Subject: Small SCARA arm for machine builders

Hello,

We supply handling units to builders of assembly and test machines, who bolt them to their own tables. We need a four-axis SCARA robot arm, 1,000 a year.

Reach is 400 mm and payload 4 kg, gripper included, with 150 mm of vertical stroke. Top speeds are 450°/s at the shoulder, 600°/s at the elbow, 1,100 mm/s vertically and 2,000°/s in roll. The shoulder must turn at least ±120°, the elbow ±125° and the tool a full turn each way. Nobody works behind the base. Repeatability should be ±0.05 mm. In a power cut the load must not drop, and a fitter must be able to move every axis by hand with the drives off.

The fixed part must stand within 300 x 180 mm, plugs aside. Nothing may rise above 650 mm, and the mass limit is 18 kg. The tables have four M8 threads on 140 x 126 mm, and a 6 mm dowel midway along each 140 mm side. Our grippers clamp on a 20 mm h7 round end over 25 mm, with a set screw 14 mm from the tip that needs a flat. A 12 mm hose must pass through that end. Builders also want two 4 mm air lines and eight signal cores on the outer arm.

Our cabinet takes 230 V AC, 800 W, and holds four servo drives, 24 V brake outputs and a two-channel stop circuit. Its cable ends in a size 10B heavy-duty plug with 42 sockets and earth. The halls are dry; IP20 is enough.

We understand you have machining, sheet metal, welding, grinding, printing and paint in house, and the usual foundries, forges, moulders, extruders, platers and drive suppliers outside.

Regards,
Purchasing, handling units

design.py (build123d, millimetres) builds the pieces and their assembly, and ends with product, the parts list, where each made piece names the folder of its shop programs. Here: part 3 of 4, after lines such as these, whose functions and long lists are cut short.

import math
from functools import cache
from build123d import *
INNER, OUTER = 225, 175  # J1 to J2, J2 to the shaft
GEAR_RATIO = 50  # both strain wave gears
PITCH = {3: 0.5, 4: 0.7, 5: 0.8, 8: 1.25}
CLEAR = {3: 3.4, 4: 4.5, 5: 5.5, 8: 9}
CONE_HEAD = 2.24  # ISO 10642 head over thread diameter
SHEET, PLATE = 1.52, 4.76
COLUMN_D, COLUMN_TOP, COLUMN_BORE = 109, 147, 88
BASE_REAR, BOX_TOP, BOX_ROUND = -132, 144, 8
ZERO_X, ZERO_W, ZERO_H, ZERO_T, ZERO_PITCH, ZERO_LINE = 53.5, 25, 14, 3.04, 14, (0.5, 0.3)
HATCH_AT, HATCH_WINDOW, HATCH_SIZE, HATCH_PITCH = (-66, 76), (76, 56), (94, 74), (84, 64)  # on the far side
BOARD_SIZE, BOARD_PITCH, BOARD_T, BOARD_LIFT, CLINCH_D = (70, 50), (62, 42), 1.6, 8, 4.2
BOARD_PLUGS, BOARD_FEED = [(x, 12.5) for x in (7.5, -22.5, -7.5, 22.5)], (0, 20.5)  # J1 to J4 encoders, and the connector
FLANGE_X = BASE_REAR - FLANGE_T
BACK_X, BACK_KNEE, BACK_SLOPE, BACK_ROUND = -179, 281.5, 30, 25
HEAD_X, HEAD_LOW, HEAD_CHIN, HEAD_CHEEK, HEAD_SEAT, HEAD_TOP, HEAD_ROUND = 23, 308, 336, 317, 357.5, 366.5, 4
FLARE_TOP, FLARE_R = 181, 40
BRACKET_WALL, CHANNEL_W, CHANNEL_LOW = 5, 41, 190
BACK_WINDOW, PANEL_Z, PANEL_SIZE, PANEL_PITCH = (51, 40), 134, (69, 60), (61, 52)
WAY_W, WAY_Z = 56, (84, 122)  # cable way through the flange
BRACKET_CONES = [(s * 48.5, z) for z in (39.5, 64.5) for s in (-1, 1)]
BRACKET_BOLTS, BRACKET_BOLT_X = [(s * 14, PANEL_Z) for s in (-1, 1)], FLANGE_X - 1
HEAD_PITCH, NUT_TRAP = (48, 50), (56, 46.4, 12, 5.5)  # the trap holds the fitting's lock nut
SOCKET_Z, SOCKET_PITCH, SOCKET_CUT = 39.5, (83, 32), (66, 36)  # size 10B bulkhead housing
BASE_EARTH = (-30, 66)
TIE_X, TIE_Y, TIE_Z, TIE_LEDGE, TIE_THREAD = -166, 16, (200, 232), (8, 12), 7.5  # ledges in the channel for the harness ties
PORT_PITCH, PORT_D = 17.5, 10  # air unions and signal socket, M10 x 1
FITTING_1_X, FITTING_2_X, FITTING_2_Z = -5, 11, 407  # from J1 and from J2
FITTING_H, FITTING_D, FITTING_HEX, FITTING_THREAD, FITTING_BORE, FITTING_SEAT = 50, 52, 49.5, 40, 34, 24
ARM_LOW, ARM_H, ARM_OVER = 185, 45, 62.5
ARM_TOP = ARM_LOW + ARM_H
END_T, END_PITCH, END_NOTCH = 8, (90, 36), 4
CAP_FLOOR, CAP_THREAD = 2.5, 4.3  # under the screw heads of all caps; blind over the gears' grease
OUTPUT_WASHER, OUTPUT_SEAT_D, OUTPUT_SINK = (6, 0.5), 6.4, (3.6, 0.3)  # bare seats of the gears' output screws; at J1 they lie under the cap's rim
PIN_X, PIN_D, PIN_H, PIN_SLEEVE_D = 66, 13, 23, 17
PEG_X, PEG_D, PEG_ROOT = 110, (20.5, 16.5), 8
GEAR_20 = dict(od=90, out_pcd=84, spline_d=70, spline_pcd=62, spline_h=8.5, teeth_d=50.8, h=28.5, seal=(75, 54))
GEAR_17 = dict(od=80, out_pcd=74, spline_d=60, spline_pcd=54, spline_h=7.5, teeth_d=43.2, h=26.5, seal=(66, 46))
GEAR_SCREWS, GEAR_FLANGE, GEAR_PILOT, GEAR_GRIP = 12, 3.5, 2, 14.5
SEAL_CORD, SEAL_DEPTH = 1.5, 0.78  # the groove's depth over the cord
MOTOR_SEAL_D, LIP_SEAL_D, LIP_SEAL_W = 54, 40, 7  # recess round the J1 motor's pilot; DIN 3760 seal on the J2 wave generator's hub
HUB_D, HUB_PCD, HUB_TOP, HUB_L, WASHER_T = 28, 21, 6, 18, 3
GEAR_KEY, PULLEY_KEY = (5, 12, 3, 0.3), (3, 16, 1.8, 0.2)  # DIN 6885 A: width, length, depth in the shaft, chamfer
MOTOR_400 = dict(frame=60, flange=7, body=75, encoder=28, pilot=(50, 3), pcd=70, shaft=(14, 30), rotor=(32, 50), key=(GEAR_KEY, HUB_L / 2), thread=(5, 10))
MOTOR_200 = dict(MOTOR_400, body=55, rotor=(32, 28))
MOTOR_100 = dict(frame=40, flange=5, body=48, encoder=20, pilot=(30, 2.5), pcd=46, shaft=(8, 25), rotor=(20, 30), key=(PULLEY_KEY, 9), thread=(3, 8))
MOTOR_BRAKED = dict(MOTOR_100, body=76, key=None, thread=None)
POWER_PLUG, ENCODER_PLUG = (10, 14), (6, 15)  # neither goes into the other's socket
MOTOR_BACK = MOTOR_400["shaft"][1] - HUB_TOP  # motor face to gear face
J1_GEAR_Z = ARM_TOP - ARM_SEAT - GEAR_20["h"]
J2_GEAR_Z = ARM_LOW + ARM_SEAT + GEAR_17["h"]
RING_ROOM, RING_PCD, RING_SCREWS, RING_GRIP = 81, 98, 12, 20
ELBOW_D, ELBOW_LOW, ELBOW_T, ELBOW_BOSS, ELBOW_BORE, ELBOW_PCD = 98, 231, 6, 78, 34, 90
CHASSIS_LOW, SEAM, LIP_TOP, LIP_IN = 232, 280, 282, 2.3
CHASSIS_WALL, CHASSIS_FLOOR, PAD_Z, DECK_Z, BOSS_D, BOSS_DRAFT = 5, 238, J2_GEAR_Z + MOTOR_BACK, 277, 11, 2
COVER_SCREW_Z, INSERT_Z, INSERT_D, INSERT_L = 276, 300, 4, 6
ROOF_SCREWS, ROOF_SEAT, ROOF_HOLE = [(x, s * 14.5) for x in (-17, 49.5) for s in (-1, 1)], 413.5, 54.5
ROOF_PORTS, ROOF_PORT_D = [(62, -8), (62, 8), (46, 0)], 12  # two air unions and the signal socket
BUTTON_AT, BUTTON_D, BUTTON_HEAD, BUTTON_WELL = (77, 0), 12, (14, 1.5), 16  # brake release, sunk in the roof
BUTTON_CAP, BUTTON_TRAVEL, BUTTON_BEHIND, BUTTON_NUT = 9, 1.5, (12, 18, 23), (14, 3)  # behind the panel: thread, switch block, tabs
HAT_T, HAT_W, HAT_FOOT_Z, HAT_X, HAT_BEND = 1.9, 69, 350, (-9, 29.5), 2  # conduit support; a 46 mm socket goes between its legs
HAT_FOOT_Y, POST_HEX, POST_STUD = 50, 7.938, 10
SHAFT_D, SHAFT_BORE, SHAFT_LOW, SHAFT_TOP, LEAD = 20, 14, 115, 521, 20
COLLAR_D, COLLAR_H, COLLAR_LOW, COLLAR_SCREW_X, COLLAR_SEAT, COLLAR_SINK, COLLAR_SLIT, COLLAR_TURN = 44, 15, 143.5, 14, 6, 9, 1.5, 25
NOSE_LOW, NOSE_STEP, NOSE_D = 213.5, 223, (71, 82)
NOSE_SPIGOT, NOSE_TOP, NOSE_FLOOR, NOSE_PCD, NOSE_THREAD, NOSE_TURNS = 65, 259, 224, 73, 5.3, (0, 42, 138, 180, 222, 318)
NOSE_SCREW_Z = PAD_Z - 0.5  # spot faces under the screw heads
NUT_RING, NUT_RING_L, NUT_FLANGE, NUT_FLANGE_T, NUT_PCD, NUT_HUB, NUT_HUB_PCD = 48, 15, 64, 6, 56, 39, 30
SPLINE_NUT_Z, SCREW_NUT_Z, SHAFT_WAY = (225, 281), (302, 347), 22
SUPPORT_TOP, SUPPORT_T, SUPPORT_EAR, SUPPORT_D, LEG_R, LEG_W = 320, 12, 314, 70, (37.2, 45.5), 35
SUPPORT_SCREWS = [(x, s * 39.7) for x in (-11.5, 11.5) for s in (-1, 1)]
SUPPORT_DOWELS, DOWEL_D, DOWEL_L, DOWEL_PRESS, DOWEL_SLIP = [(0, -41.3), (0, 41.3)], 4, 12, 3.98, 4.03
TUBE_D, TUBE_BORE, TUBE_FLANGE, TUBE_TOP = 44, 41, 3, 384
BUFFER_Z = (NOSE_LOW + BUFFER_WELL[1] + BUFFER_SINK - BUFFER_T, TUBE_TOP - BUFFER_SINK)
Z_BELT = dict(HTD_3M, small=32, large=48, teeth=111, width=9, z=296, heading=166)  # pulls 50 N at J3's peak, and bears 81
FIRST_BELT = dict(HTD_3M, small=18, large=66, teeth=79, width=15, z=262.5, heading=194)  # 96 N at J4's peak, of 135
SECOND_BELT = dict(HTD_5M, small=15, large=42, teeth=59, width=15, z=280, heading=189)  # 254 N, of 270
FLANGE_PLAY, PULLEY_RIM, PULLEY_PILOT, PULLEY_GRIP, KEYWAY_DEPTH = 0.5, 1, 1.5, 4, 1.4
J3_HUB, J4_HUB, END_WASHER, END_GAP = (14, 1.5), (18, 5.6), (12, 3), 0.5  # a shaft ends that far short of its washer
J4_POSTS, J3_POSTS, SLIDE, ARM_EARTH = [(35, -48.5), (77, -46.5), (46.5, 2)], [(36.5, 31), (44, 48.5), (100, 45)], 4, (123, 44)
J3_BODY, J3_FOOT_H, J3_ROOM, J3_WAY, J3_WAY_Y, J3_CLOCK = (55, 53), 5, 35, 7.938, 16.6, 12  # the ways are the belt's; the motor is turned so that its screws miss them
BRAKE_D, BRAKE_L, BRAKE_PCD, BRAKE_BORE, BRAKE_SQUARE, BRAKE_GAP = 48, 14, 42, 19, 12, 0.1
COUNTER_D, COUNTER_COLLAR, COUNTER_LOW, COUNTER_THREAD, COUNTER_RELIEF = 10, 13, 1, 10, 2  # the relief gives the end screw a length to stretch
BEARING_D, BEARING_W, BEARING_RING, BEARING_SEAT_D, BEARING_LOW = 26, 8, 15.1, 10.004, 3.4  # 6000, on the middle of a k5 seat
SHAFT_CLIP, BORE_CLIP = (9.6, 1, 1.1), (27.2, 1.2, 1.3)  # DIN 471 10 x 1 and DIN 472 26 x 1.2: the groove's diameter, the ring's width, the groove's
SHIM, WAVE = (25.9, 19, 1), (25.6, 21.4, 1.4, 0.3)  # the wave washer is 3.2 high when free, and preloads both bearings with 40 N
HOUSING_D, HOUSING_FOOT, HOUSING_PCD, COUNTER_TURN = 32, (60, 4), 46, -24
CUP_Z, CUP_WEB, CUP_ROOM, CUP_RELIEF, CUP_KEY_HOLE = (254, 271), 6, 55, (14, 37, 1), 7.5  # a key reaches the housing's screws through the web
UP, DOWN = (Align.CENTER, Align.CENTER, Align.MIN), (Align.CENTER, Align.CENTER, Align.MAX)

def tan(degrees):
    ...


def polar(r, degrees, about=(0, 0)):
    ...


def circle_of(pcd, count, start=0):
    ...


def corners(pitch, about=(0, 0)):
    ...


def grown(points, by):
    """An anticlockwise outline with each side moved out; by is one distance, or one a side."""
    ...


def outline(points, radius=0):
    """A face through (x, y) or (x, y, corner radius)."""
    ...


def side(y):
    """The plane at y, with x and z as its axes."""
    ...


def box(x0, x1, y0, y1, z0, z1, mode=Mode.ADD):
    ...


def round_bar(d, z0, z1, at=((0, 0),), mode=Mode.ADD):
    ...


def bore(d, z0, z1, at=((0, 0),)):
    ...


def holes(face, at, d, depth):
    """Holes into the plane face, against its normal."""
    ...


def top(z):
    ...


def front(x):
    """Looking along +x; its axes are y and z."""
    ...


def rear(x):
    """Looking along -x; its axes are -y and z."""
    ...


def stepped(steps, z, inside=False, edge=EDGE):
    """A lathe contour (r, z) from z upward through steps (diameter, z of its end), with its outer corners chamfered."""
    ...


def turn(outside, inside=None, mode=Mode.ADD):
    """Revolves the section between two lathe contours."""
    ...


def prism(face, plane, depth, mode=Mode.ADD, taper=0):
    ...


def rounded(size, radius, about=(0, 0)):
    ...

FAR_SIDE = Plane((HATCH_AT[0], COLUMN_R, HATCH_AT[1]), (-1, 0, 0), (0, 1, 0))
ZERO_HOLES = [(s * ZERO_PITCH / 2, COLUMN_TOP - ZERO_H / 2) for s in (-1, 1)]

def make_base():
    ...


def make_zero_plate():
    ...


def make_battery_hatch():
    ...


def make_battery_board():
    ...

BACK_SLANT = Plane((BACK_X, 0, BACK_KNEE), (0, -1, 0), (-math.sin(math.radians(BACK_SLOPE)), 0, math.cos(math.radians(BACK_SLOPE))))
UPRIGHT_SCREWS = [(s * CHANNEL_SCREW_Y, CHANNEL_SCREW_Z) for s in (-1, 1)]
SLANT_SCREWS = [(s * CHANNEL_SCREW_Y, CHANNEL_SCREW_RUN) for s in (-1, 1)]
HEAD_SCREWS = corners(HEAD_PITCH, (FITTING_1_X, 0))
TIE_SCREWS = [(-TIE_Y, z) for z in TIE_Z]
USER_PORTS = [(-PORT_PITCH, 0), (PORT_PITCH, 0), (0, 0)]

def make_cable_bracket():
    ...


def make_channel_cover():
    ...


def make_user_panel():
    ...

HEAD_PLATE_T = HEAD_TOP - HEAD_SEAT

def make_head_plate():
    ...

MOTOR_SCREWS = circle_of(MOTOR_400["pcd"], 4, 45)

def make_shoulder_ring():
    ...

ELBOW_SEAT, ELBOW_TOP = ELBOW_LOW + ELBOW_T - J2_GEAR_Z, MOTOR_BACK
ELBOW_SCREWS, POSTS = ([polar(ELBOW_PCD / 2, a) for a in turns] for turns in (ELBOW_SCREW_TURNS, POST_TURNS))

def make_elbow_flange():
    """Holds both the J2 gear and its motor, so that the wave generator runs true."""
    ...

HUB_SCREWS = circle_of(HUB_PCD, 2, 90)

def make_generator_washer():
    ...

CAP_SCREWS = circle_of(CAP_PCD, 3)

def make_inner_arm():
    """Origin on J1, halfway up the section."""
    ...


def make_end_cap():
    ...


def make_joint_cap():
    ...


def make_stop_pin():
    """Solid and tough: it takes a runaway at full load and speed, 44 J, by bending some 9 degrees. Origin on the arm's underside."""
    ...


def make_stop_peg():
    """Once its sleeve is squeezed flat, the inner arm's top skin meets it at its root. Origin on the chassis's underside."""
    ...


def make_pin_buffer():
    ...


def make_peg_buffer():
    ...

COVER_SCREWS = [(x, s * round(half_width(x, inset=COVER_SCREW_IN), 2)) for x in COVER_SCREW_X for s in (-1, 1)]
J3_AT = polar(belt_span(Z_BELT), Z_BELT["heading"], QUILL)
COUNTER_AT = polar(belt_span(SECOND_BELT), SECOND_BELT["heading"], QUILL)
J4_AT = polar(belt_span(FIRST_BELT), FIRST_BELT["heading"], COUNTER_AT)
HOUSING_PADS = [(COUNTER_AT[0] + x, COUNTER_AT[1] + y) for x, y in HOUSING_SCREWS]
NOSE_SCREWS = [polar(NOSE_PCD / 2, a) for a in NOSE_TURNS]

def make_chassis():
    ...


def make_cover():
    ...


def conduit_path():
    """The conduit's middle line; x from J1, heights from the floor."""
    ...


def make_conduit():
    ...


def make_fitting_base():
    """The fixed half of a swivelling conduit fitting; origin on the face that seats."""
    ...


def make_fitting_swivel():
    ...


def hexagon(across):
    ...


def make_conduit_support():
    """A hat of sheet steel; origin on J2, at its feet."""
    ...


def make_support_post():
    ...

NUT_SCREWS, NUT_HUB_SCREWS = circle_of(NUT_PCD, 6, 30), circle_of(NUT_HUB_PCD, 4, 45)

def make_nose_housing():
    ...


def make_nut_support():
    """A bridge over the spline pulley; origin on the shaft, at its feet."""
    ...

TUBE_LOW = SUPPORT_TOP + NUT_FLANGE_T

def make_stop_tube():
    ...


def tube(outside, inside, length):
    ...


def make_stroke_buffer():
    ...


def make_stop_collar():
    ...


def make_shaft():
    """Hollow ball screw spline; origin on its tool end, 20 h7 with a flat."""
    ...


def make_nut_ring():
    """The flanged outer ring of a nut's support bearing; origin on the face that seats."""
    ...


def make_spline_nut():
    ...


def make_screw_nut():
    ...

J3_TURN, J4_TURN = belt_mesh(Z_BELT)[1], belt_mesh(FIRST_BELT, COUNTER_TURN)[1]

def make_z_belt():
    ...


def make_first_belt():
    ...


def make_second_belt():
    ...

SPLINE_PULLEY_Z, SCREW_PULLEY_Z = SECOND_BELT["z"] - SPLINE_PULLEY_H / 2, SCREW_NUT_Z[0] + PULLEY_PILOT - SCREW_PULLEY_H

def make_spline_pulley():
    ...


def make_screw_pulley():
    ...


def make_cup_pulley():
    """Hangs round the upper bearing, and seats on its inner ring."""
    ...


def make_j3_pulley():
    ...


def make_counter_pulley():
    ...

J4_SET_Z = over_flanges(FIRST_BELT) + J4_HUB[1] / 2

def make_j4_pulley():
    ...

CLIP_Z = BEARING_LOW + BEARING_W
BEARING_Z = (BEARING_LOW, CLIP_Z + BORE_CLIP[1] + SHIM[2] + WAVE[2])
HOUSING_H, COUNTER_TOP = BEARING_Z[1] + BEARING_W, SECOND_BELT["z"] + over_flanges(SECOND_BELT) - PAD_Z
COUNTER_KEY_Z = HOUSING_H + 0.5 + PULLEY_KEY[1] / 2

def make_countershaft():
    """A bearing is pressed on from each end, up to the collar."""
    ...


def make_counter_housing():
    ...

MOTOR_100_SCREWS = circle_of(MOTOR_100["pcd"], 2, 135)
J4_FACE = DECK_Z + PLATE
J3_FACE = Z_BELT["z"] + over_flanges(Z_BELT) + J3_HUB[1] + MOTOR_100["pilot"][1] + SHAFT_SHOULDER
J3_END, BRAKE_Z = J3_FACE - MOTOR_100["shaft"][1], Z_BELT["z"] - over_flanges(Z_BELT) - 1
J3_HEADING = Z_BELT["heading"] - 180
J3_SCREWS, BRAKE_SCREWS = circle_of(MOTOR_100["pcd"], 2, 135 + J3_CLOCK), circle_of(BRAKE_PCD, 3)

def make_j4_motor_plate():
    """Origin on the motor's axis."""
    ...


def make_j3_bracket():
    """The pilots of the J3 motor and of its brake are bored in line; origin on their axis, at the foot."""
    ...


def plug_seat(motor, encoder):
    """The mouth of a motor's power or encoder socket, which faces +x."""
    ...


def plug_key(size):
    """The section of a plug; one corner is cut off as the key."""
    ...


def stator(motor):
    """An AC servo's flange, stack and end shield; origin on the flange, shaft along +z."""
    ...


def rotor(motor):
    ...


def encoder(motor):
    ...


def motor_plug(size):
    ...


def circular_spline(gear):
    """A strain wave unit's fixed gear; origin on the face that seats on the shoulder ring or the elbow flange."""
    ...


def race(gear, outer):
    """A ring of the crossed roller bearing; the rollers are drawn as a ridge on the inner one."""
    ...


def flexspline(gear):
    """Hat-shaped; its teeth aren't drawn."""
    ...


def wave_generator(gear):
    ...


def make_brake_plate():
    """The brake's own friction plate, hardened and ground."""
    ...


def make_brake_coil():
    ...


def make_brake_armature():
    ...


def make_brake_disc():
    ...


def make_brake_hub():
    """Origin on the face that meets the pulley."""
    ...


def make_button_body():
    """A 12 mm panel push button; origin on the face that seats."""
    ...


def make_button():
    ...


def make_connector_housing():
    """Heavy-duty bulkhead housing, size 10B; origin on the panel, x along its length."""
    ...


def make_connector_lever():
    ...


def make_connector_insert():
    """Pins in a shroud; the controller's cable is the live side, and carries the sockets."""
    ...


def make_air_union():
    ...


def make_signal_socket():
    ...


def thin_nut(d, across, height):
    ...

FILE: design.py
def make_ring_terminal():
    """2.5 mm2, M4; the wire leaves along +x."""
    with BuildPart() as lug:
        round_bar(8, 0, LUG_T)
        box(-0.1, 4.1, -4, 4, 0, LUG_T)
        bore(4.3, 0, LUG_T)
        loft([front(4) * rounded((8, LUG_T), 0.32, (0, LUG_T / 2)), front(7) * rounded((LUG_D, LUG_D), LUG_D / 2 - 0.02, (0, LUG_D / 2))])
        with Locations(front(7) * Pos(0, LUG_D / 2)):
            Cylinder(LUG_D / 2, LUG_END - 7, align=UP)
        holes(front(LUG_END), [(0, LUG_D / 2)], 2.6, LUG_END - 7)
        bore(1.6, LUG_D / 2, LUG_D, [(8.3, 0)])
    return lug.part


# ================================================================ standard parts
WASHER_H, TOOTHED_H, PORT_NUT_H, LOCK_NUT_H = 0.8, 0.5, 2.5, 5
LUG_T, LUG_D, LUG_END = 1.6, 4.2, 14


@cache
def cap_screw(m, length):
    """ISO 4762"""
    head, key = {3: (5.5, 2.5), 4: (7, 3), 5: (8.5, 4)}[m]
    with BuildPart() as screw:
        turn([(0.38 * m, -length), (m / 2, 0.12 * m - length), (m / 2, 0), (head / 2, 0), (head / 2, 0.9 * m), (0.45 * head, m)])
        prism(hexagon(key), top(0.45 * m), m, Mode.SUBTRACT)
    return screw.part


@cache
def cone_screw(m, length):
    """ISO 10642"""
    with BuildPart() as screw:
        turn([(0.4 * m, -length), (m / 2, 0.1 * m - length), (m / 2, (1 - CONE_HEAD) * m / 2), (CONE_HEAD * m / 2, 0)])
        prism(hexagon({3: 2, 4: 2.5, 8: 5}[m]), top(-0.44 * m), m, Mode.SUBTRACT)
    return screw.part


def make_output_screw():
    """M3 x 16 with a captive hardened washer, which keeps the pressure on the soft arm at 135 MPa; origin under the washer."""
    with BuildPart() as screw:
        add(Pos(0, 0, OUTPUT_WASHER[1]) * cap_screw(3, 16))
        round_bar(OUTPUT_WASHER[0], 0, OUTPUT_WASHER[1])
    return screw.part


def make_set_screw():
    """ISO 4026 M3 x 5"""
    with BuildPart() as screw:
        turn([(1.15, -5), (1.5, -4.64), (1.5, 0)])
        prism(hexagon(1.5), top(-1.56), 2, Mode.SUBTRACT)
    return screw.part


def make_dowel():
    with BuildPart() as dowel:
        turn(stepped([(DOWEL_D, DOWEL_L)], 0, edge=0.4))
    return dowel.part


def parallel_key(key):
    """DIN 6885 A, lying along x."""
    with BuildPart() as piece:
        with BuildSketch():
            SlotOverall(key[1], key[0])
        extrude(amount=key[0])
        chamfer(piece.edges().group_by(Axis.Z)[0] + piece.edges().group_by(Axis.Z)[-1], key[3])
    return piece.part


def circlip(outside, inside, width):
    with BuildPart() as clip:
        add(tube(outside, inside, width))
        box(0, outside, -1.2, 1.2, 0, width, Mode.SUBTRACT)
    return clip.part


def make_wave_washer():
    """Three waves, at its working height."""
    outside, inside, height, sheet = WAVE
    rims = [Edge.make_spline([(*polar(d / 2, a), (height - sheet) * (1 + polar(1, 3 * a)[0]) / 2) for a in range(0, 360, 10)], periodic=True) for d in (inside, outside)]
    with BuildPart() as washer:
        extrude(Face.make_surface_from_curves(*rims), sheet, dir=(0, 0, 1))
    return washer.part


def o_ring(d, cord):
    with BuildPart() as seal:
        Torus((d + cord) / 2, cord / 2)
    return seal.part


def make_lip_seal():
    """DIN 3760 A; the air side lies on z = 0."""
    r, h, w = HUB_D / 2, (LIP_SEAL_D - HUB_D) / 2, LIP_SEAL_W
    case = [(0.93, 0), (1, 0.1), (1, 0.9), (0.93, 1), (0.76, 1), (0.72, 0.95), (0.72, 0.28)]
    lip = [(0.3, 0.28), (0.25, 0.42), (0.3, 0.56), (0.3, 0.76), (0.36, 0.8), (0.36, 0.88), (0.3, 0.95), (0.23, 0.95), (0, 0.72), (0.205, 0.28), (0.22, 0)]
    with BuildPart() as seal:
        with BuildSketch(Plane.XZ):
            add(outline([(r + a * h, b * w) for a, b in case] + [(r + a * w, b * w) for a, b in lip]))
            with Locations((r + 0.34 * w, 0.66 * w)):  # garter spring
                Circle(0.07 * w)
        revolve(axis=Axis.Z)
    return seal.part


def make_clinch_nut():
    """M3"""
    with BuildPart() as nut:
        turn(stepped([(CLINCH_D, 0), (6.3, 1.5)], -0.9, edge=0))
        bore(3, -0.9, 1.5)
    return nut.part


def make_washer():
    """ISO 7089 M4"""
    return tube(9, 4.3, WASHER_H)


def make_toothed_washer():
    """DIN 6797 A M4, pressed flat"""
    with BuildPart() as washer:
        add(tube(8, 4.3, TOOTHED_H))
        with PolarLocations(4, 8):
            Box(1.6, 1.2, TOOTHED_H, align=UP, mode=Mode.SUBTRACT)
    return washer.part


def make_insert():
    """Heat-set, M3 x 6"""
    with BuildPart() as insert:
        round_bar(INSERT_D, -INSERT_L, 0)
        bore(3, -INSERT_L, 0)
    return insert.part


# ================================================================ harness
POWER_D, HYBRID_D, ENCODER_D, BRAKE_LEAD_D, EARTH_D, AIR_D, SIGNAL_D = 5.5, 6, 4.5, 3.5, 2.5, 4, 3.8
# Each line's lane in the bundle: to the side, toward the outside of the arch, and its diameter.
LANES = {"air A": (-7, 9.75, AIR_D), "signal": (0, 9.75, SIGNAL_D), "air B": (7, 9.75, AIR_D),
         "earth": (-7, 3.25, EARTH_D), "J3 power": (0, 3.25, POWER_D), "button": (7, 3.25, BRAKE_LEAD_D),
         "J4 power": (-7, -3.25, HYBRID_D), "brake": (0, -3.25, BRAKE_LEAD_D), "J3 encoder": (7, -3.25, ENCODER_D),
         "J4 encoder": (-7, -9.75, ENCODER_D), "J2 power": (0, -9.75, POWER_D), "J2 encoder": (7, -9.75, ENCODER_D)}
INSERT_BACK = FLANGE_X + 14  # where the wires leave the connector
TRUNK = [(INSERT_BACK, SOCKET_Z), (-91, SOCKET_Z), (-91, sum(WAY_Z) / 2), (-158, sum(WAY_Z) / 2), (-158, 270), (-58, 326), (FITTING_1_X, 334), (FITTING_1_X, HEAD_TOP)]
TRUNK_BEND, BEND_RATIO = 30, 3.2  # of the bundle, and of a single cable over its diameter
TIE_W, TIE_T, TIE_EYE, BUNDLE = 3.6, 1.1, (8, 1.6), (25, 20)


def make_harness_tie():
    """Drawn tight round the bundle; its eye is screwed to a ledge in the channel."""
    ledge = rear(TIE_X - TRUNK[3][0])
    with BuildPart() as tie:
        prism(rounded([side + 2 * TIE_T for side in BUNDLE], 2.7 + TIE_T), top(-TIE_W / 2), TIE_W)
        box(-BUNDLE[0] / 2 - 5, -BUNDLE[0] / 2, -3, 3, -TIE_W / 2 - 1.2, TIE_W / 2 + 1.2)
        with BuildSketch(ledge):
            with Locations((-TIE_Y, 0)):
                Circle(TIE_EYE[0] / 2)
                Rectangle(TIE_Y - BUNDLE[1] / 2, TIE_W, align=(Align.MIN, Align.CENTER))
                Circle(CLEAR[3] / 2, mode=Mode.SUBTRACT)
        extrude(amount=TIE_EYE[1])
        prism(rounded(BUNDLE, 2.7), top(-TIE_W / 2), TIE_W, Mode.SUBTRACT)
    return tie.part


GRIP_H, GRIP_SQUEEZE = 9, 1.2
INLINE, INLINE_L, INLINE_Z = (8, 10), (15, 9), 292  # the brake's plug and socket, beside a support post


def make_harness_grip():
    """A slit rubber insert that grips each line at an end of the conduit, so that no plug feels the twist."""
    with BuildPart() as grip:
        turn(stepped([(FITTING_BORE + GRIP_SQUEEZE, 0)], -GRIP_H, edge=1))
        for y, out, d in LANES.values():
            bore(d, -GRIP_H, 0, [(out, y)])
    return grip.part


def inline_key():
    return plug_key([side - 3 for side in INLINE])


def make_brake_socket():
    """On the brake's own lead, which leaves downward."""
    with BuildPart() as socket:
        prism(rounded(INLINE, 1), top(0), INLINE_L[0])
        prism(inline_key(), top(INLINE_L[0] - 5), 5, Mode.SUBTRACT)
    return socket.part


def make_brake_plug():
    with BuildPart() as plug:
        prism(inline_key(), top(INLINE_L[0] - 5), 5)
        prism(rounded(INLINE, 1), top(INLINE_L[0]), INLINE_L[1])
    return plug.part


def make_socket_tie():
    """Drawn tight round the socket and the post; origin on the socket."""
    x, y, post, corner = INLINE[0] / 2, INLINE[1] / 2, -INLINE[0] / 2 - POST_HEX, POST_HEX * tan(30)
    inside = [(x, -y), (x, y), (-x, y), (post + POST_HEX / 2, corner), (post, corner / 2), (post, -corner / 2), (post + POST_HEX / 2, -corner), (-x, -y)]
    with BuildPart() as tie:
        prism(outline(grown(inside, TIE_T)), top(0), TIE_W)
        box(-2, 2, -y - 4.5, -y - TIE_T / 2, -0.7, TIE_W + 0.7)
        prism(outline(inside), top(0), TIE_W, Mode.SUBTRACT)
    return tie.part


def bent(points, radius):
    """Points and directions along a cable that is laid through corners; a corner may give its own radius."""
    p = [Vector(q[:3]) for q in points]
    way = [(p[0], (p[1] - p[0]).normalized())]
    for a, b, c, corner in zip(p, p[1:], p[2:], points[1:]):
        u, v = (b - a).normalized(), (c - b).normalized()
        run = min((corner[3] if len(corner) > 3 else radius) * tan(u.get_angle(v) / 2), (b - way[-1][0]).length - 0.5, (c - b).length - 0.5)
        way += [(b - u * run, u), (b + v * run, v)]
    return way + [(p[-1], (p[-1] - p[-2]).normalized())]


def lane_corners(name):
    """A line's corners from the connector up the bracket."""
    y, out, d = LANES[name]
    moved = grown([*TRUNK[::-1], (TRUNK[0][0], HEAD_TOP)], [out] * (len(TRUNK) - 1) + [0, 0])[len(TRUNK) - 1::-1]
    turns = [(Vector(b) - Vector(a)).cross(Vector(c) - Vector(b)).Z for a, b, c in zip(TRUNK, TRUNK[1:], TRUNK[2:])]
    return [(x, y, z, TRUNK_BEND - math.copysign(1, turn) * out) for (x, z), turn in zip(moved, (1, *turns, 1))]


def cable(d, finish, *runs):
    return {"d": d, "finish": finish, "through": [[body, [round(c, 2) for c in p], [round(c, 3) for c in u]] for body, way in runs for p, u in way]}


def base_cable(d, finish, points):
    return cable(d, finish, ("base", bent(points, BEND_RATIO * d)))


def arm_run(d, points):
    """A run in the outer arm; x from J2."""
    return "outer arm", bent([(INNER + p[0], *p[1:]) for p in points], BEND_RATIO * d)


def arm_cable(name, finish, start, join, drop, end):
    """From start, along the line's lane from its corner join, through the conduit, down to the height drop and on to end (x from J2)."""
    y, out, d = LANES[name]
    path = conduit_path()  # its crown stays over the inner arm
    arch = [(path @ t + Vector(0, y, 0) + (path % t).cross(Vector(0, 1, 0)) * out, path % t) for t in (k / 12 for k in range(13))]
    down = [(FITTING_2_X + out, y, FITTING_2_Z), (FITTING_2_X + out, y, drop), *end]
    return cable(d, finish, ("base", bent(start + lane_corners(name)[join:], BEND_RATIO * d)), ("base swivel", arch[:6]), ("inner arm", arch[6:7]), ("arm swivel", arch[7:]), arm_run(d, down))


# ================================================================ places
FLIP, HALF_TURN = Rot(180, 0, 0), Rot(0, 0, 180)
ELBOW, SHAFT = Pos(INNER, 0, 0), Pos(INNER + OUTER, 0, 0)
J1_GEAR, J1_MOTOR = Pos(0, 0, J1_GEAR_Z), Pos(0, 0, J1_GEAR_Z - MOTOR_BACK) * HALF_TURN
J2_GEAR, J2_MOTOR = ELBOW * Pos(0, 0, J2_GEAR_Z) * FLIP, ELBOW * Pos(0, 0, PAD_Z) * FLIP * HALF_TURN
J3_AXIS, J4_AXIS, COUNTER = ELBOW * Pos(*J3_AT), ELBOW * Pos(*J4_AT), ELBOW * Pos(*COUNTER_AT, PAD_Z)
J3_MOTOR, J4_MOTOR = J3_AXIS * Pos(0, 0, J3_FACE) * Rot(0, 0, J3_CLOCK) * FLIP * HALF_TURN, J4_AXIS * Pos(0, 0, J4_FACE) * FLIP * HALF_TURN
J3_SPUN, J4_SPUN, COUNTER_SPUN = J3_AXIS * Rot(0, 0, J3_TURN), J4_AXIS * Rot(0, 0, J4_TURN), COUNTER * Rot(0, 0, COUNTER_TURN)
BRAKE = J3_AXIS * Pos(0, 0, BRAKE_Z) * Rot(0, 0, J3_HEADING) * FLIP
BRAKE_SPUN, J3_ROTOR = J3_SPUN * Pos(0, 0, BRAKE_Z) * FLIP * Rot(0, 0, -45), J3_SPUN * Pos(0, 0, J3_FACE) * FLIP
PULLEY_ENDS = [J3_SPUN * Pos(0, 0, J3_END - END_GAP) * FLIP, COUNTER_SPUN * Pos(0, 0, COUNTER_TOP)]
HATCH, SOCKET = Location(FAR_SIDE), Location(rear(FLANGE_X)) * Pos(0, SOCKET_Z)
BOARD = HATCH * Pos(0, 0, SHEET - BOARD_LIFT) * FLIP * HALF_TURN
PANEL, ZERO = Location(rear(BACK_X)) * Pos(0, PANEL_Z), Location(front(ZERO_X)) * Pos(0, COLUMN_TOP - ZERO_H / 2)
ROOF = ELBOW * Pos(0, 0, FITTING_2_Z)
FITTINGS, BUTTON = [Pos(FITTING_1_X, 0, HEAD_TOP), ROOF * Pos(FITTING_2_X, 0, 0)], ROOF * Pos(*BUTTON_AT)
GRIPS = [FITTINGS[0] * Pos(0, 0, -GRIP_H) * Rot(0, 180, 0), FITTINGS[1]]
ARM_ENDS = [Location(end) * Pos(0, ARM_LOW + ARM_H / 2) for end in (rear(-ARM_OVER), front(INNER + ARM_OVER))]
CAPS = [Pos(0, 0, ARM_TOP), ELBOW * Pos(0, 0, ARM_LOW) * FLIP]
STOPS = [Pos(PIN_X, 0, ARM_LOW) * FLIP, ELBOW * Pos(PEG_X, 0, CHASSIS_LOW) * FLIP]

COLLARS = [SHAFT * Pos(0, 0, z) * Rot(0, 0, COLLAR_TURN) for z in (COLLAR_LOW, SHAFT_TOP - COLLAR_H)]
EARTHS = [Location(front(BASE_REAR)) * Pos(-BASE_EARTH[0], BASE_EARTH[1], TOOTHED_H) * Rot(0, 0, 90), ELBOW * Pos(*ARM_EARTH, DECK_Z + TOOTHED_H) * Rot(0, 0, -20)]
INLINE_AT = (POSTS[0][0] + POST_HEX / 2 + INLINE[0] / 2, POSTS[0][1])
BRAKE_SOCKET, COIL_LEAD = ELBOW * Pos(*INLINE_AT, INLINE_Z), polar(18.5, 140, J3_AT)
SHAFT_ENDS = [motor * Pos(0, 0, MOTOR_400["shaft"][1]) for motor in (J1_MOTOR, J2_MOTOR)]
PORTS = [PANEL * Pos(*p, SHEET) for p in USER_PORTS] + [ROOF * Pos(*p) for p in ROOF_PORTS]
MOTORS = [(J1_MOTOR, MOTOR_400), (J2_MOTOR, MOTOR_200), (J3_MOTOR, MOTOR_100), (J4_MOTOR, MOTOR_BRAKED)]


def spots(place, points, z=0, up=False):
    """Places for screws whose heads bear at z; they point down, or up."""
    return [place * Pos(x, y, z) * (FLIP if up else Pos()) for x, y in points]


SLOT_SEATS = spots(ELBOW, J3_POSTS, DECK_Z + J3_FOOT_H) + spots(ELBOW, J4_POSTS, J4_FACE) + spots(ELBOW, HOUSING_PADS, PAD_Z + HOUSING_FOOT[1])


def set_screw_spots(place, z):
    """One bears on the motor shaft's flat, the other a quarter turn from it."""
    r = MOTOR_BRAKED["shaft"][0] / 2
    return [place * Pos(r + 4.5, 0, z) * Rot(0, 90, 0), place * Pos(0, -r - 5, z) * Rot(90, 0, 0)]


def key_place(shaft_d, key, z):
    return Pos(shaft_d / 2 - key[2], 0, z) * Rot(0, 90, 0)


def belt_place(at, belt):
    return ELBOW * Pos(*at, belt["z"]) * Rot(0, 0, belt["heading"] - 180)


def point(place, *at):
    return [round(c, 2) for c in (place * Pos(*at)).position]


# ================================================================ words for the product
def made(folder, material, finish, **more):
    return {"folder": folder, "material": material, "finish": finish, **more}


def bought(name, grams, material="steel", finish="steel", **more):
    return {"bought": name, "grams": grams, "material": material, "finish": finish, **more}


def threads(at, d, z0, z1, male=False, pitch=None):
    return [{"male": male, "d": d, "pitch": pitch or PITCH[d], "from": [round(x, 3), round(y, 3), z0], "to": [round(x, 3), round(y, 3), z1]} for x, y in at]


def servo(joint, motor, watts, torque, grams, extra=""):
    name = f"AC servo motor {watts} W 230 V, {torque} N m, 3000 rpm rated, 6000 at most, {motor['frame']} mm frame, 17-bit absolute encoder{extra}"
    end, thread = motor["shaft"][1], motor["thread"]
    return {f"{joint} motor stator": bought(name, grams[0], finish="black paint"),
            f"{joint} motor rotor": bought(name, grams[1], threads=threads([(0, 0)], thread[0], end, end - thread[1]) if thread else []),
            f"{joint} motor encoder": bought(name, grams[2], "PBT-GF30", "black plastic")}


def strain_wave(joint, gear, size, torque, grams):
    name = f"strain wave reducer, hat unit {size}, {GEAR_RATIO} to 1, {torque} N m, with crossed roller bearing"
    low = gear["spline_h"]
    return {f"{joint} circular spline": bought(name, grams[0]),
            f"{joint} bearing inner ring": bought(name, grams[1], threads=threads(circle_of(gear["spline_pcd"], GEAR_SCREWS), 3, low, low + 10)),
            f"{joint} bearing outer ring": bought(name, grams[2], threads=threads(circle_of(gear["out_pcd"], GEAR_SCREWS, 15), 3, gear["h"] - GEAR_FLANGE, low + 1)),
            f"{joint} flexspline": bought(name, grams[3]),
            f"{joint} wave generator": bought(name, grams[4], threads=threads(HUB_SCREWS, 3, HUB_TOP, HUB_TOP - 9))}


def belt_name(belt):
    return f"timing belt HTD {belt['name']}, {belt['pitch']} mm pitch, {belt['width']} wide, endless, {belt['teeth'] * belt['pitch']} long, {belt['teeth']} teeth"


def pulley_name(belt, shaft_d):
    return f"timing pulley HTD {belt['name']}, {belt['small']} teeth, {belt['width']} mm belt, bored to order {shaft_d} H7"


def seat(x, y, z, d, position=0.03):
    return {"at": [x, y, z], "d": d, "size": "H7", "position": position, "ra": 1.6}


def fit(x, y, z, d, band, **more):
    return {"at": [x, y, z], "d": d, "size": band, **more}


def held(datums, *features):
    return {"general": "ISO 2768-mK", "datums": [list(at) for at in datums], "features": list(features)}


def copies(name, last, first=1):
    return [f"{name}-{k}" for k in range(first, last + 1)]


def put(names, way, travel=40):
    return {"put": [names] if isinstance(names, str) else names, "from": [round(c, 3) for c in way], "travel": travel}


def hinge(name, on, moves, place, z, sweep=None):
    return {"name": name, "type": "hinge", "on": on, "moves": moves, "at": point(place, 0, 0, 0)[:2] + [z], "axis": [0, 0, 1], **({"range": [-sweep, sweep]} if sweep else {})}


if __name__ == "__main__":
    O = Pos()
    collar, joint_cap, end_cap, generator_washer = make_stop_collar(), make_joint_cap(), make_end_cap(), make_generator_washer()
    post, buffer, lever, nut_ring = make_support_post(), make_stroke_buffer(), make_connector_lever(), make_nut_ring()
    fitting, swivel, grip, union, socket = make_fitting_base(), make_fitting_swivel(), make_harness_grip(), make_air_union(), make_signal_socket()
    lock_nut, port_nut = thin_nut(FITTING_THREAD, 46, LOCK_NUT_H), thin_nut(PORT_D, 12, PORT_NUT_H)
    power_plug, encoder_plug, output_screw = motor_plug(POWER_PLUG), motor_plug(ENCODER_PLUG), make_output_screw()
    washer, insert, dowel, set_screw, lug = make_washer(), make_insert(), make_dowel(), make_set_screw(), make_ring_terminal()
    gear_key, pulley_key, clinch = parallel_key(GEAR_KEY), parallel_key(PULLEY_KEY), tube(CLINCH_D, 3, BOARD_LIFT)
    toothed_washer, clinch_nut, tie, bore_clip = make_toothed_washer(), make_clinch_nut(), make_harness_tie(), circlip(BORE_CLIP[0], BEARING_D - 4, BORE_CLIP[1])
    inner_ring, outer_ring = tube(BEARING_RING, COUNTER_D, BEARING_W), tube(BEARING_D, BEARING_RING, BEARING_W)
    assembly = Compound(children=[
        # base, bracket and connector
        O * make_base(),  # Base-1
        ZERO * make_zero_plate(),  # Zero plate-1
        *[at * cone_screw(3, 8) for at in spots(ZERO, [(y, 0) for y, z in ZERO_HOLES], ZERO_T)],  # Zero plate screw
        HATCH * make_battery_hatch(),  # Battery hatch-1
        *[at * clinch for at in spots(HATCH, corners(BOARD_PITCH), SHEET, True)],  # Board standoff
        BOARD * make_battery_board(),  # Battery board-1
        *[at * cap_screw(3, 6) for at in spots(BOARD, corners(BOARD_PITCH), BOARD_T)],  # Board screw
        *[at * cap_screw(3, 6) for at in spots(HATCH, corners(HATCH_PITCH), SHEET)],  # Hatch screw, thread lock
        O * make_cable_bracket(),  # Cable bracket-1
        *[at * cone_screw(4, 12) for at in spots(Location(rear(FLANGE_X)), BRACKET_CONES)],  # Bracket screw
        *[at * cap_screw(5, 16) for at in spots(Location(rear(BRACKET_BOLT_X)), BRACKET_BOLTS)],  # Bracket bolt
        SOCKET * make_connector_housing(),  # Connector housing-1
        SOCKET * make_connector_insert(),  # Connector insert-1
        *[SOCKET * at * lever for at in (O, HALF_TURN)],  # Connector lever
        *[at * cap_screw(4, 8) for at in spots(SOCKET, corners(SOCKET_PITCH), 4)],  # Connector screw
        *[at * Pos(0, 0, -TOOTHED_H) * toothed_washer for at in EARTHS],  # Earth lock washer
        *[at * lug for at in EARTHS],  # Earth terminal
        *[at * Pos(0, 0, LUG_T) * washer for at in EARTHS],  # Earth washer
        *[at * Pos(0, 0, LUG_T + WASHER_H) * cap_screw(4, 8) for at in EARTHS],  # Earth screw
        *[Pos(TRUNK[3][0], 0, z) * tie for z in TIE_Z],  # Harness tie
        *[at * cap_screw(3, 8) for at in spots(Location(rear(TIE_X)), TIE_SCREWS, TIE_EYE[1])],  # Tie screw
        PANEL * make_user_panel(),  # User panel-1
        *[at * cap_screw(3, 6) for at in spots(PANEL, corners(PANEL_PITCH), SHEET)],  # Panel screw, thread lock
        *[at * union for at in PORTS[:2] + PORTS[3:5]],  # Air union
        *[at * socket for at in PORTS[2::3]],  # Signal socket
        *[at * Pos(0, 0, -t - PORT_NUT_H) * port_nut for at, t in zip(PORTS, [SHEET] * 3 + [HAT_T] * 3)],  # Port nut
        O * make_channel_cover(),  # Channel cover-1
        *[at * cap_screw(3, 6) for at in spots(Location(rear(BACK_X)), UPRIGHT_SCREWS, SHEET) + spots(Location(BACK_SLANT), SLANT_SCREWS, SHEET)],  # Channel screw, thread lock
        Pos(FITTING_1_X, 0, HEAD_SEAT) * make_head_plate(),  # Head plate-1
        *[at * cap_screw(3, 16) for at in spots(O, HEAD_SCREWS, HEAD_TOP)],  # Head screw
        # conduit
        *[at * fitting for at in FITTINGS],  # Conduit fitting
        *[at * swivel for at in FITTINGS],  # Conduit swivel
        *[at * Pos(0, 0, -t - LOCK_NUT_H) * lock_nut for at, t in zip(FITTINGS, (HEAD_PLATE_T - NUT_TRAP[3], HAT_T))],  # Fitting lock nut
        O * make_conduit(),  # Conduit-1
        *[at * grip for at in GRIPS],  # Harness grip
        # J1
        Pos(0, 0, COLUMN_TOP) * make_shoulder_ring(),  # Shoulder ring-1
        *[at * cap_screw(4, 30) for at in spots(O, circle_of(RING_PCD, RING_SCREWS, 15), COLUMN_TOP + RING_GRIP)],  # Ring screw
        J1_MOTOR * stator(MOTOR_400),  # J1 motor stator-1
        J1_MOTOR * rotor(MOTOR_400),  # J1 motor rotor-1
        J1_MOTOR * encoder(MOTOR_400),  # J1 motor encoder-1
        J1_MOTOR * Pos(0, 0, SEAL_DEPTH * SEAL_CORD / 2) * o_ring(MOTOR_400["pilot"][0], SEAL_CORD),  # J1 motor seal-1
        *[at * cap_screw(4, 16) for at in spots(J1_MOTOR, MOTOR_SCREWS, -MOTOR_400["flange"], True)],  # J1 motor screw
        J1_GEAR * circular_spline(GEAR_20),  # J1 circular spline-1
        J1_GEAR * race(GEAR_20, False),  # J1 bearing inner ring-1
        J1_GEAR * race(GEAR_20, True),  # J1 bearing outer ring-1
        J1_GEAR * flexspline(GEAR_20),  # J1 flexspline-1
        J1_GEAR * HALF_TURN * wave_generator(GEAR_20),  # J1 wave generator-1
        J1_GEAR * Pos(0, 0, SEAL_DEPTH / 2) * o_ring(GEAR_20["seal"][1], 1),  # J1 spline seal-1
        J1_GEAR * Pos(0, 0, GEAR_20["h"] - SEAL_DEPTH * SEAL_CORD / 2) * o_ring(GEAR_20["seal"][0], SEAL_CORD),  # J1 output seal-1
        *[at * cap_screw(3, 30) for at in spots(J1_GEAR, circle_of(GEAR_20["spline_pcd"], GEAR_SCREWS), -GEAR_GRIP, True)],  # J1 gear screw
        *[at * output_screw for at in spots(O, circle_of(GEAR_20["out_pcd"], GEAR_SCREWS, 15), ARM_TOP - OUTPUT_SINK[0])],  # J1 output screw
        # at both J1 and J2
        *[at * key_place(MOTOR_400["shaft"][0], GEAR_KEY, -HUB_L / 2) * gear_key for at in SHAFT_ENDS],  # Generator key
        *[at * generator_washer for at in SHAFT_ENDS],  # Generator washer
        *[at * Pos(0, 0, WASHER_T) * cap_screw(5, 10) for at in SHAFT_ENDS],  # Shaft end screw
        *[at * cap_screw(3, 10) for end in SHAFT_ENDS for at in spots(end, HUB_SCREWS, WASHER_T)],  # Generator screw
        *[at * joint_cap for at in CAPS],  # Joint cap
        *[at * cap_screw(3, 6) for cap in CAPS for at in spots(cap, CAP_SCREWS, CAP_FLOOR)],  # Joint cap screw
        STOPS[0] * make_stop_pin(),  # Stop pin-1
        STOPS[1] * make_stop_peg(),  # Stop peg-1
        ELBOW * Pos(PEG_X, 0, PAD_Z) * cone_screw(8, 16),  # Peg screw-1
        STOPS[0] * make_pin_buffer(),  # J1 stop buffer-1
        STOPS[1] * make_peg_buffer(),  # J2 stop buffer-1
        # inner arm
        Pos(0, 0, ARM_LOW + ARM_H / 2) * make_inner_arm(),  # Inner arm-1
        *[at * end_cap for at in ARM_ENDS],  # End cap
        *[at * cap_screw(3, 10) for end in ARM_ENDS for at in spots(end, corners(END_PITCH), CAP_FLOOR)],  # End cap screw
        # J2
        ELBOW * Pos(0, 0, J2_GEAR_Z) * make_elbow_flange(),  # Elbow flange-1
        J2_GEAR * Pos(0, 0, -LIP_SEAL_W - 1) * make_lip_seal(),  # J2 input seal-1
        *[at * cap_screw(4, 10) for at in spots(ELBOW, ELBOW_SCREWS, PAD_Z)],  # Elbow screw
        J2_MOTOR * stator(MOTOR_200),  # J2 motor stator-1
        J2_MOTOR * rotor(MOTOR_200),  # J2 motor rotor-1
        J2_MOTOR * encoder(MOTOR_200),  # J2 motor encoder-1
        *[at * cap_screw(4, 16) for at in spots(J2_MOTOR, MOTOR_SCREWS, -MOTOR_200["flange"], True)],  # J2 motor screw
        J2_GEAR * circular_spline(GEAR_17),  # J2 circular spline-1
        J2_GEAR * race(GEAR_17, False),  # J2 bearing inner ring-1
        J2_GEAR * race(GEAR_17, True),  # J2 bearing outer ring-1
        J2_GEAR * flexspline(GEAR_17),  # J2 flexspline-1
        J2_GEAR * HALF_TURN * wave_generator(GEAR_17),  # J2 wave generator-1
        J2_GEAR * Pos(0, 0, SEAL_DEPTH / 2) * o_ring(GEAR_17["seal"][1], 1),  # J2 spline seal-1
        J2_GEAR * Pos(0, 0, GEAR_17["h"] - SEAL_DEPTH * SEAL_CORD / 2) * o_ring(GEAR_17["seal"][0], SEAL_CORD),  # J2 output seal-1
        *[at * cap_screw(3, 30) for at in spots(J2_GEAR, circle_of(GEAR_17["spline_pcd"], GEAR_SCREWS), -GEAR_GRIP, True)],  # J2 gear screw
        *[at * output_screw for at in spots(ELBOW, circle_of(GEAR_17["out_pcd"], GEAR_SCREWS, 15), ARM_LOW + OUTPUT_SINK[1], True)],  # J2 output screw
        # outer arm
        ELBOW * make_chassis(),  # Chassis-1
        ELBOW * make_cover(),  # Cover-1
        *[at * insert for at in spots(ELBOW, COVER_SCREWS, INSERT_Z, True)],  # Cover insert
        *[at * cap_screw(3, 30) for at in spots(ELBOW, COVER_SCREWS, COVER_SCREW_Z, True)],  # Cover screw
        *[at * cap_screw(3, 10) for at in spots(ELBOW, ROOF_SCREWS, ROOF_SEAT)],  # Roof screw
        *[at * Rot(0, 0, 30) * post for at in spots(ELBOW, POSTS, PAD_Z)],  # Support post
        ELBOW * Pos(0, 0, HAT_FOOT_Z) * make_conduit_support(),  # Conduit support-1
        *[at * clinch_nut for at in spots(ROOF, ROOF_SCREWS, -HAT_T, True)],  # Roof nut
        *[at * cap_screw(4, 8) for at in spots(ELBOW, POSTS, HAT_FOOT_Z + HAT_T)],  # Post screw, thread lock
        BUTTON * make_button_body(),  # Release switch-1
        BUTTON * make_button(),  # Release button-1
        BUTTON * Pos(0, 0, -HAT_T - BUTTON_NUT[1]) * thin_nut(BUTTON_D, *BUTTON_NUT),  # Release nut-1
        *[place * plug_seat(motor, False) * power_plug for place, motor in MOTORS],  # Power plug
        *[place * plug_seat(motor, True) * encoder_plug for place, motor in MOTORS],  # Encoder plug
        # ball screw spline
        SHAFT * Pos(0, 0, SHAFT_LOW) * make_shaft(),  # Ball screw spline shaft-1
        *[at * collar for at in COLLARS],  # Stop collar
        *[at * Location(side(-COLLAR_SEAT)) * Pos(COLLAR_SCREW_X, COLLAR_H / 2) * cap_screw(5, 16) for at in COLLARS],  # Collar screw
        SHAFT * Pos(0, 0, NOSE_LOW) * make_nose_housing(),  # Nose housing-1
        *[at * cap_screw(3, 14) for at in spots(SHAFT, NOSE_SCREWS, NOSE_SCREW_Z)],  # Nose screw
        SHAFT * Pos(0, 0, NOSE_TOP) * nut_ring,  # Spline nut bearing-1
        SHAFT * Pos(0, 0, NOSE_TOP) * make_spline_nut(),  # Spline nut-1
        *[at * cap_screw(4, 16) for at in spots(SHAFT, NUT_SCREWS, NOSE_TOP + NUT_FLANGE_T)],  # Spline flange screw
        SHAFT * Pos(0, 0, LIP_TOP) * make_nut_support(),  # Nut support-1
        *[at * dowel for at in spots(SHAFT, SUPPORT_DOWELS, LIP_TOP - DOWEL_L / 2)],  # Support dowel
        *[at * cap_screw(4, 40) for at in spots(SHAFT, SUPPORT_SCREWS, SUPPORT_EAR)],  # Support screw
        SHAFT * Pos(0, 0, SUPPORT_TOP) * nut_ring,  # Ball nut bearing-1
        SHAFT * Pos(0, 0, SUPPORT_TOP) * make_screw_nut(),  # Ball nut-1
        SHAFT * Pos(0, 0, TUBE_LOW) * make_stop_tube(),  # Stop tube-1
        *[at * cap_screw(4, 20) for at in spots(SHAFT, NUT_SCREWS, TUBE_LOW + TUBE_FLANGE)],  # Stop tube screw
        *[SHAFT * Pos(0, 0, z) * buffer for z in BUFFER_Z],  # Stroke buffer
        # J3
        SHAFT * Pos(0, 0, SCREW_PULLEY_Z) * make_screw_pulley(),  # Ball nut pulley-1
        *[at * cap_screw(3, 10) for at in spots(SHAFT, NUT_HUB_SCREWS, SCREW_NUT_Z[0] - PULLEY_GRIP, True)],  # Ball nut pulley screw
        belt_place(J3_AT, Z_BELT) * make_z_belt(),  # J3 belt-1
        J3_SPUN * Pos(0, 0, Z_BELT["z"]) * make_j3_pulley(),  # J3 motor pulley-1
        J3_MOTOR * stator(MOTOR_100),  # J3 motor stator-1
        J3_ROTOR * rotor(MOTOR_100),  # J3 motor rotor-1
        J3_MOTOR * encoder(MOTOR_100),  # J3 motor encoder-1
        J3_ROTOR * key_place(MOTOR_100["shaft"][0], PULLEY_KEY, MOTOR_100["shaft"][1] - MOTOR_100["key"][1]) * pulley_key,  # Pulley key-1
        J3_AXIS * Pos(0, 0, DECK_Z) * make_j3_bracket(),  # J3 bracket-1
        *[at * cap_screw(4, 12) for at in spots(J3_AXIS, J3_SCREWS, J3_FACE + MOTOR_100["flange"])],  # J3 motor screw
        BRAKE * make_brake_plate(),  # Brake plate-1
        BRAKE * make_brake_coil(),  # Brake coil-1
        BRAKE * make_brake_armature(),  # Brake armature-1
        BRAKE_SPUN * make_brake_disc(),  # Brake disc-1
        BRAKE_SPUN * Pos(0, 0, -1) * make_brake_hub(),  # Brake hub-1
        PULLEY_ENDS[0] * tube(END_WASHER[0], 3.2, END_WASHER[1]),  # J3 end washer-1
        PULLEY_ENDS[0] * Pos(0, 0, END_WASHER[1]) * cap_screw(3, 10),  # J3 end screw-1
        *[at * cap_screw(3, 20) for at in spots(BRAKE, BRAKE_SCREWS, BRAKE_L)],  # Brake screw
        BRAKE_SOCKET * make_brake_socket(),  # Brake socket-1
        BRAKE_SOCKET * make_brake_plug(),  # Brake plug-1
        BRAKE_SOCKET * Pos(0, 0, 3) * make_socket_tie(),  # Socket tie-1
        *[at * washer for at in SLOT_SEATS],  # Slot washer
        *[at * Pos(0, 0, WASHER_H) * cap_screw(4, 12) for at in SLOT_SEATS],  # Slot screw
        # J4
        SHAFT * Pos(0, 0, SPLINE_PULLEY_Z) * make_spline_pulley(),  # Spline pulley-1
        *[at * cap_screw(3, 10) for at in spots(SHAFT, NUT_HUB_SCREWS, SPLINE_NUT_Z[1] + PULLEY_GRIP)],  # Spline pulley screw
        belt_place(COUNTER_AT, SECOND_BELT) * make_second_belt(),  # J4 output belt-1
        COUNTER * make_counter_housing(),  # Countershaft housing-1
        *[COUNTER * Pos(0, 0, z) * outer_ring for z in BEARING_Z],  # Countershaft bearing outer
        *[COUNTER * Pos(0, 0, z) * inner_ring for z in BEARING_Z],  # Countershaft bearing inner
        *[COUNTER * Pos(0, 0, z) * bore_clip for z in (BEARING_LOW - BORE_CLIP[1], CLIP_Z)],  # Bore circlip
        COUNTER * Pos(0, 0, CLIP_Z + BORE_CLIP[1]) * tube(*SHIM),  # Bearing shim-1
        COUNTER * Pos(0, 0, BEARING_Z[1] - WAVE[2]) * make_wave_washer(),  # Wave washer-1
        COUNTER_SPUN * make_countershaft(),  # Countershaft-1
        COUNTER_SPUN * Pos(0, 0, BEARING_LOW - SHAFT_CLIP[1]) * circlip(14, *SHAFT_CLIP[:2]),  # Shaft circlip-1
        COUNTER_SPUN * key_place(COUNTER_D, PULLEY_KEY, COUNTER_KEY_Z) * pulley_key,  # Pulley key-2
        COUNTER_SPUN * Pos(0, 0, CUP_Z[0] - PAD_Z) * make_cup_pulley(),  # Cup pulley-1
        COUNTER_SPUN * Pos(0, 0, SECOND_BELT["z"] - PAD_Z) * make_counter_pulley(),  # Countershaft pulley-1
        PULLEY_ENDS[1] * tube(END_WASHER[0], 4.3, END_WASHER[1]),  # Countershaft washer-1
        PULLEY_ENDS[1] * Pos(0, 0, END_WASHER[1]) * cap_screw(4, 12),  # Countershaft screw-1
        belt_place(J4_AT, FIRST_BELT) * make_first_belt(),  # J4 motor belt-1
        J4_SPUN * Pos(0, 0, FIRST_BELT["z"]) * make_j4_pulley(),  # J4 motor pulley-1
        *[at * set_screw for at in set_screw_spots(J4_SPUN, FIRST_BELT["z"] + J4_SET_Z)],  # Set screw
        J4_MOTOR * stator(MOTOR_BRAKED),  # J4 motor stator-1
        J4_SPUN * Pos(0, 0, J4_FACE) * FLIP * rotor(MOTOR_BRAKED),  # J4 motor rotor-1
        J4_MOTOR * encoder(MOTOR_BRAKED),  # J4 motor encoder-1
        J4_AXIS * Pos(0, 0, DECK_Z) * make_j4_motor_plate(),  # J4 motor plate-1
        *[at * cap_screw(4, 10) for at in spots(J4_AXIS, MOTOR_100_SCREWS, J4_FACE + MOTOR_BRAKED["flange"])],  # J4 motor screw
    ])

    GREY, WHITE, A356, BAR, STEEL = "#8494a0 paint", "#e6e6e8", "aluminium A356", "aluminium 6061-T6", "steel DC01"
    SCREW, SPLINE = "precision ball screw, 20 x 20 lead, hollow splined shaft 406 long, with rotary nut", "rotary ball spline nut 20, with support bearing"
    FITTING, CONNECTOR = "swivel conduit fitting M40x1.5 for 42.5 conduit", "heavy-duty connector, size 10B, male insert, 42 poles and earth, 250 V 10 A, bulkhead housing with two levers"
    BRAKE_NAME, SWITCH = "spring-applied brake 0.6 N m, 24 V, with friction plate, 48 x 14", "panel push button 12 mm, momentary, flush, 2 A"
    OUTPUT_SCREW = bought("socket head cap screw M3 x 16, 12.9, with captive hardened washer 6 x 0.5", 1.45, finish="blackened steel",
                          threads=threads([(0, 0)], 3, 0, OUTPUT_WASHER[1] - 16, True))  # tightened to 1.5 N m
    INLINE_NAME = "keyed in-line connector with latch, 2 poles, 250 V 5 A, crimped to its leads"
    # Every screw in a gear, motor, pulley, brake, nut flange, stop or collar, and the posts' studs, is set with medium thread lock.
    SCREWS = {"ISO10642 M3x8": ["Zero plate screw"], "ISO10642 M4x12": ["Bracket screw"], "ISO10642 M8x16": ["Peg screw"], "ISO4026 M3x5": ["Set screw"],
              "ISO4762 M3x6": ["Board screw", "Hatch screw, thread lock", "Panel screw, thread lock", "Channel screw, thread lock", "Joint cap screw"],
              "ISO4762 M3x8": ["Tie screw"], "ISO4762 M3x10": ["J3 end screw", "Generator screw", "End cap screw", "Roof screw", "Ball nut pulley screw", "Spline pulley screw"],
              "ISO4762 M3x14": ["Nose screw"], "ISO4762 M3x16": ["Head screw"], "ISO4762 M3x20": ["Brake screw"], "ISO4762 M3x30": ["J1 gear screw", "J2 gear screw", "Cover screw"],
              "ISO4762 M4x8": ["Connector screw", "Earth screw", "Post screw, thread lock"], "ISO4762 M4x10": ["Elbow screw", "J4 motor screw"],
              "ISO4762 M4x12": ["Slot screw", "J3 motor screw", "Countershaft screw"], "ISO4762 M4x16": ["J1 motor screw", "J2 motor screw", "Spline flange screw"], "ISO4762 M4x20": ["Stop tube screw"],
              "ISO4762 M4x30": ["Ring screw"], "ISO4762 M4x40": ["Support screw"], "ISO4762 M5x10": ["Shaft end screw"],
              "ISO4762 M5x16": ["Bracket bolt", "Collar screw"], "ISO7089 M4": ["Slot washer", "Earth washer"],
              "ISO2338 4x12": ["Support dowel"], "INSERT M3x6": ["Cover insert"], "STANDOFF M3x8": ["Board standoff"], "CLINCH M3": ["Roof nut"],
              "BEARING 6000": ["Countershaft bearing outer", "Countershaft bearing inner"],
              "ORING 50x1.5": ["J1 motor seal"], "ORING 54x1": ["J1 spline seal"], "ORING 75x1.5": ["J1 output seal"], "ORING 46x1": ["J2 spline seal"], "ORING 66x1.5": ["J2 output seal"]}
    BRIGHT = ("Collar screw", "End cap screw", "Roof screw", "Cover screw", "Joint cap screw", "Zero plate screw")
    PORT_THREAD = threads([(0, 0)], PORT_D, 0, -12, True, 1)

    PLUS_X, MINUS_X, PLUS_Y, MINUS_Y, ABOVE, BELOW = (1, 0, 0), (-1, 0, 0), (0, 1, 0), (0, -1, 0), (0, 0, 1), (0, 0, -1)

    def heading(degrees):
        return (*polar(1, degrees), 0)

    def motor_parts(joint):
        return [f"{joint} motor {part}-1" for part in ("stator", "rotor", "encoder")]

    def gear_parts(joint):
        return [f"{joint} {part}-1" for part in ("circular spline", "bearing inner ring", "bearing outer ring", "flexspline", "wave generator")]

    def bearing_parts(k):
        return [f"Countershaft bearing {ring}-{k}" for ring in ("outer", "inner")]

    def generator_parts(k):
        return [f"J{k} motor rotor-1", f"J{k} wave generator-1", f"Generator key-{k}", f"Generator washer-{k}", f"Shaft end screw-{k}", *copies("Generator screw", 2 * k, 2 * k - 1)]

    def generator_steps(k, way):
        return [put(f"Generator washer-{k}", way), put([f"Shaft end screw-{k}", *copies("Generator screw", 2 * k, 2 * k - 1)], way)]

    def earth_steps(k, way):
        return [put(f"Earth {piece}-{k}", way) for piece in ("lock washer", "terminal", "washer", "screw")]

    def gear_group(k, way):
        """Grease keeps the O-ring in the gear's groove."""
        return {"group": f"J{k} gear", "steps": [{"put": gear_parts(f"J{k}")}, put(f"J{k} spline seal-1", way)]}

    def slot_steps(last, travel):
        return [put(copies(f"Slot {piece}", last, last - 2), ABOVE, travel) for piece in ("washer", "screw")]

    def motor_group(k):
        return {"group": f"J{k} motor", "steps": [{"put": motor_parts(f"J{k}")}, put(f"Generator key-{k}", MINUS_X, 12)]}

    def on_board(at):
        return point(BOARD, *at, BOARD_T + 0.5)

    LOOP_Y, LOOP_ENDS, FEED_Y, USER_Z = 12, [(-55, 38, 29), (-104, 38, 29), (-74, 38, 13), (-44, 38, 21)], 16, 381.5

    def from_board(k, turn):
        """A lead hangs in a loop, so that the hatch can be laid on the table with its board still connected."""
        x, y, z = on_board(BOARD_PLUGS[k - 1])
        return [(x, y, z), (x, LOOP_Y, z), LOOP_ENDS[k - 1], (*turn[:2], LOOP_ENDS[k - 1][2])]

    def from_panel(y, name):
        """A tube leaves its union straight, beside the bundle; the socket's cores turn up at once."""
        x, lane, tail = *lane_corners(name)[4][:2], point(PORTS[0], 0, 0, -12)[0]
        return [(tail, y, PANEL_Z), (tail + 14.5, y, PANEL_Z), (tail + 14.5, y, 153), (tail + 1.5, y, 168), (x, lane, CHANNEL_LOW)] if y else [(x, y, PANEL_Z + 2), (x, y, FLARE_TOP)]

    def to_port(at):
        return [(*at, USER_Z), (*at, FITTING_2_Z - 12)]

    def at_plug(k, end, *offset, out=3):
        x, y, z = point(MOTORS[k - 1][0] * plug_seat(MOTORS[k - 1][1], end), 0, 0, out)
        return (x - INNER * (k > 1) + offset[0], y + offset[1], z + offset[2])

    def into_plug(k, end, run):
        """Straight into the plug's back."""
        return [at_plug(k, end, 0, 0, 0, out=out) for out in (6 + run, 6)]

    POWER, ENCODER, AIR, EARTH = "orange rubber", "grey rubber", "blue plastic", "green plastic"
    product = {
        "name": "Four-axis SCARA robot arm, 400 mm, 4 kg",
        "yearly": 1000,
        "pieces": {
            "Base": made("base", A356, GREY),
            "Cable bracket": made("cable_bracket", A356, GREY),
            "Chassis": made("chassis", A356, WHITE + " paint"),
            "Inner arm": made("inner_arm", "aluminium 6063-T6", GREY),
            "Cover": made("cover", "ABS", WHITE + " plastic"),
            "End cap": made("end_cap", "ABS", WHITE + " plastic"),
            "Joint cap": made("joint_cap", "ABS", WHITE + " plastic"),
            "Shoulder ring": made("shoulder_ring", BAR, GREY),
            "Elbow flange": made("elbow_flange", BAR, "aluminium", threads=threads(POSTS, 4, ELBOW_SEAT, ELBOW_SEAT - ELBOW_T)),
            "Nose housing": made("nose_housing", BAR, WHITE + " paint"),
            "Nut support": made("nut_support", BAR, "aluminium"),
            "Stop tube": made("stop_tube", BAR, "aluminium"),
            "Head plate": made("head_plate", BAR, GREY),
            "Countershaft housing": made("counter_housing", BAR, "aluminium"),
            "J3 bracket": made("j3_bracket", BAR, "aluminium"),
            "Spline pulley": made("spline_pulley", BAR, "aluminium"),
            "Ball nut pulley": made("screw_pulley", BAR, "aluminium"),
            "Cup pulley": made("cup_pulley", BAR, "aluminium"),
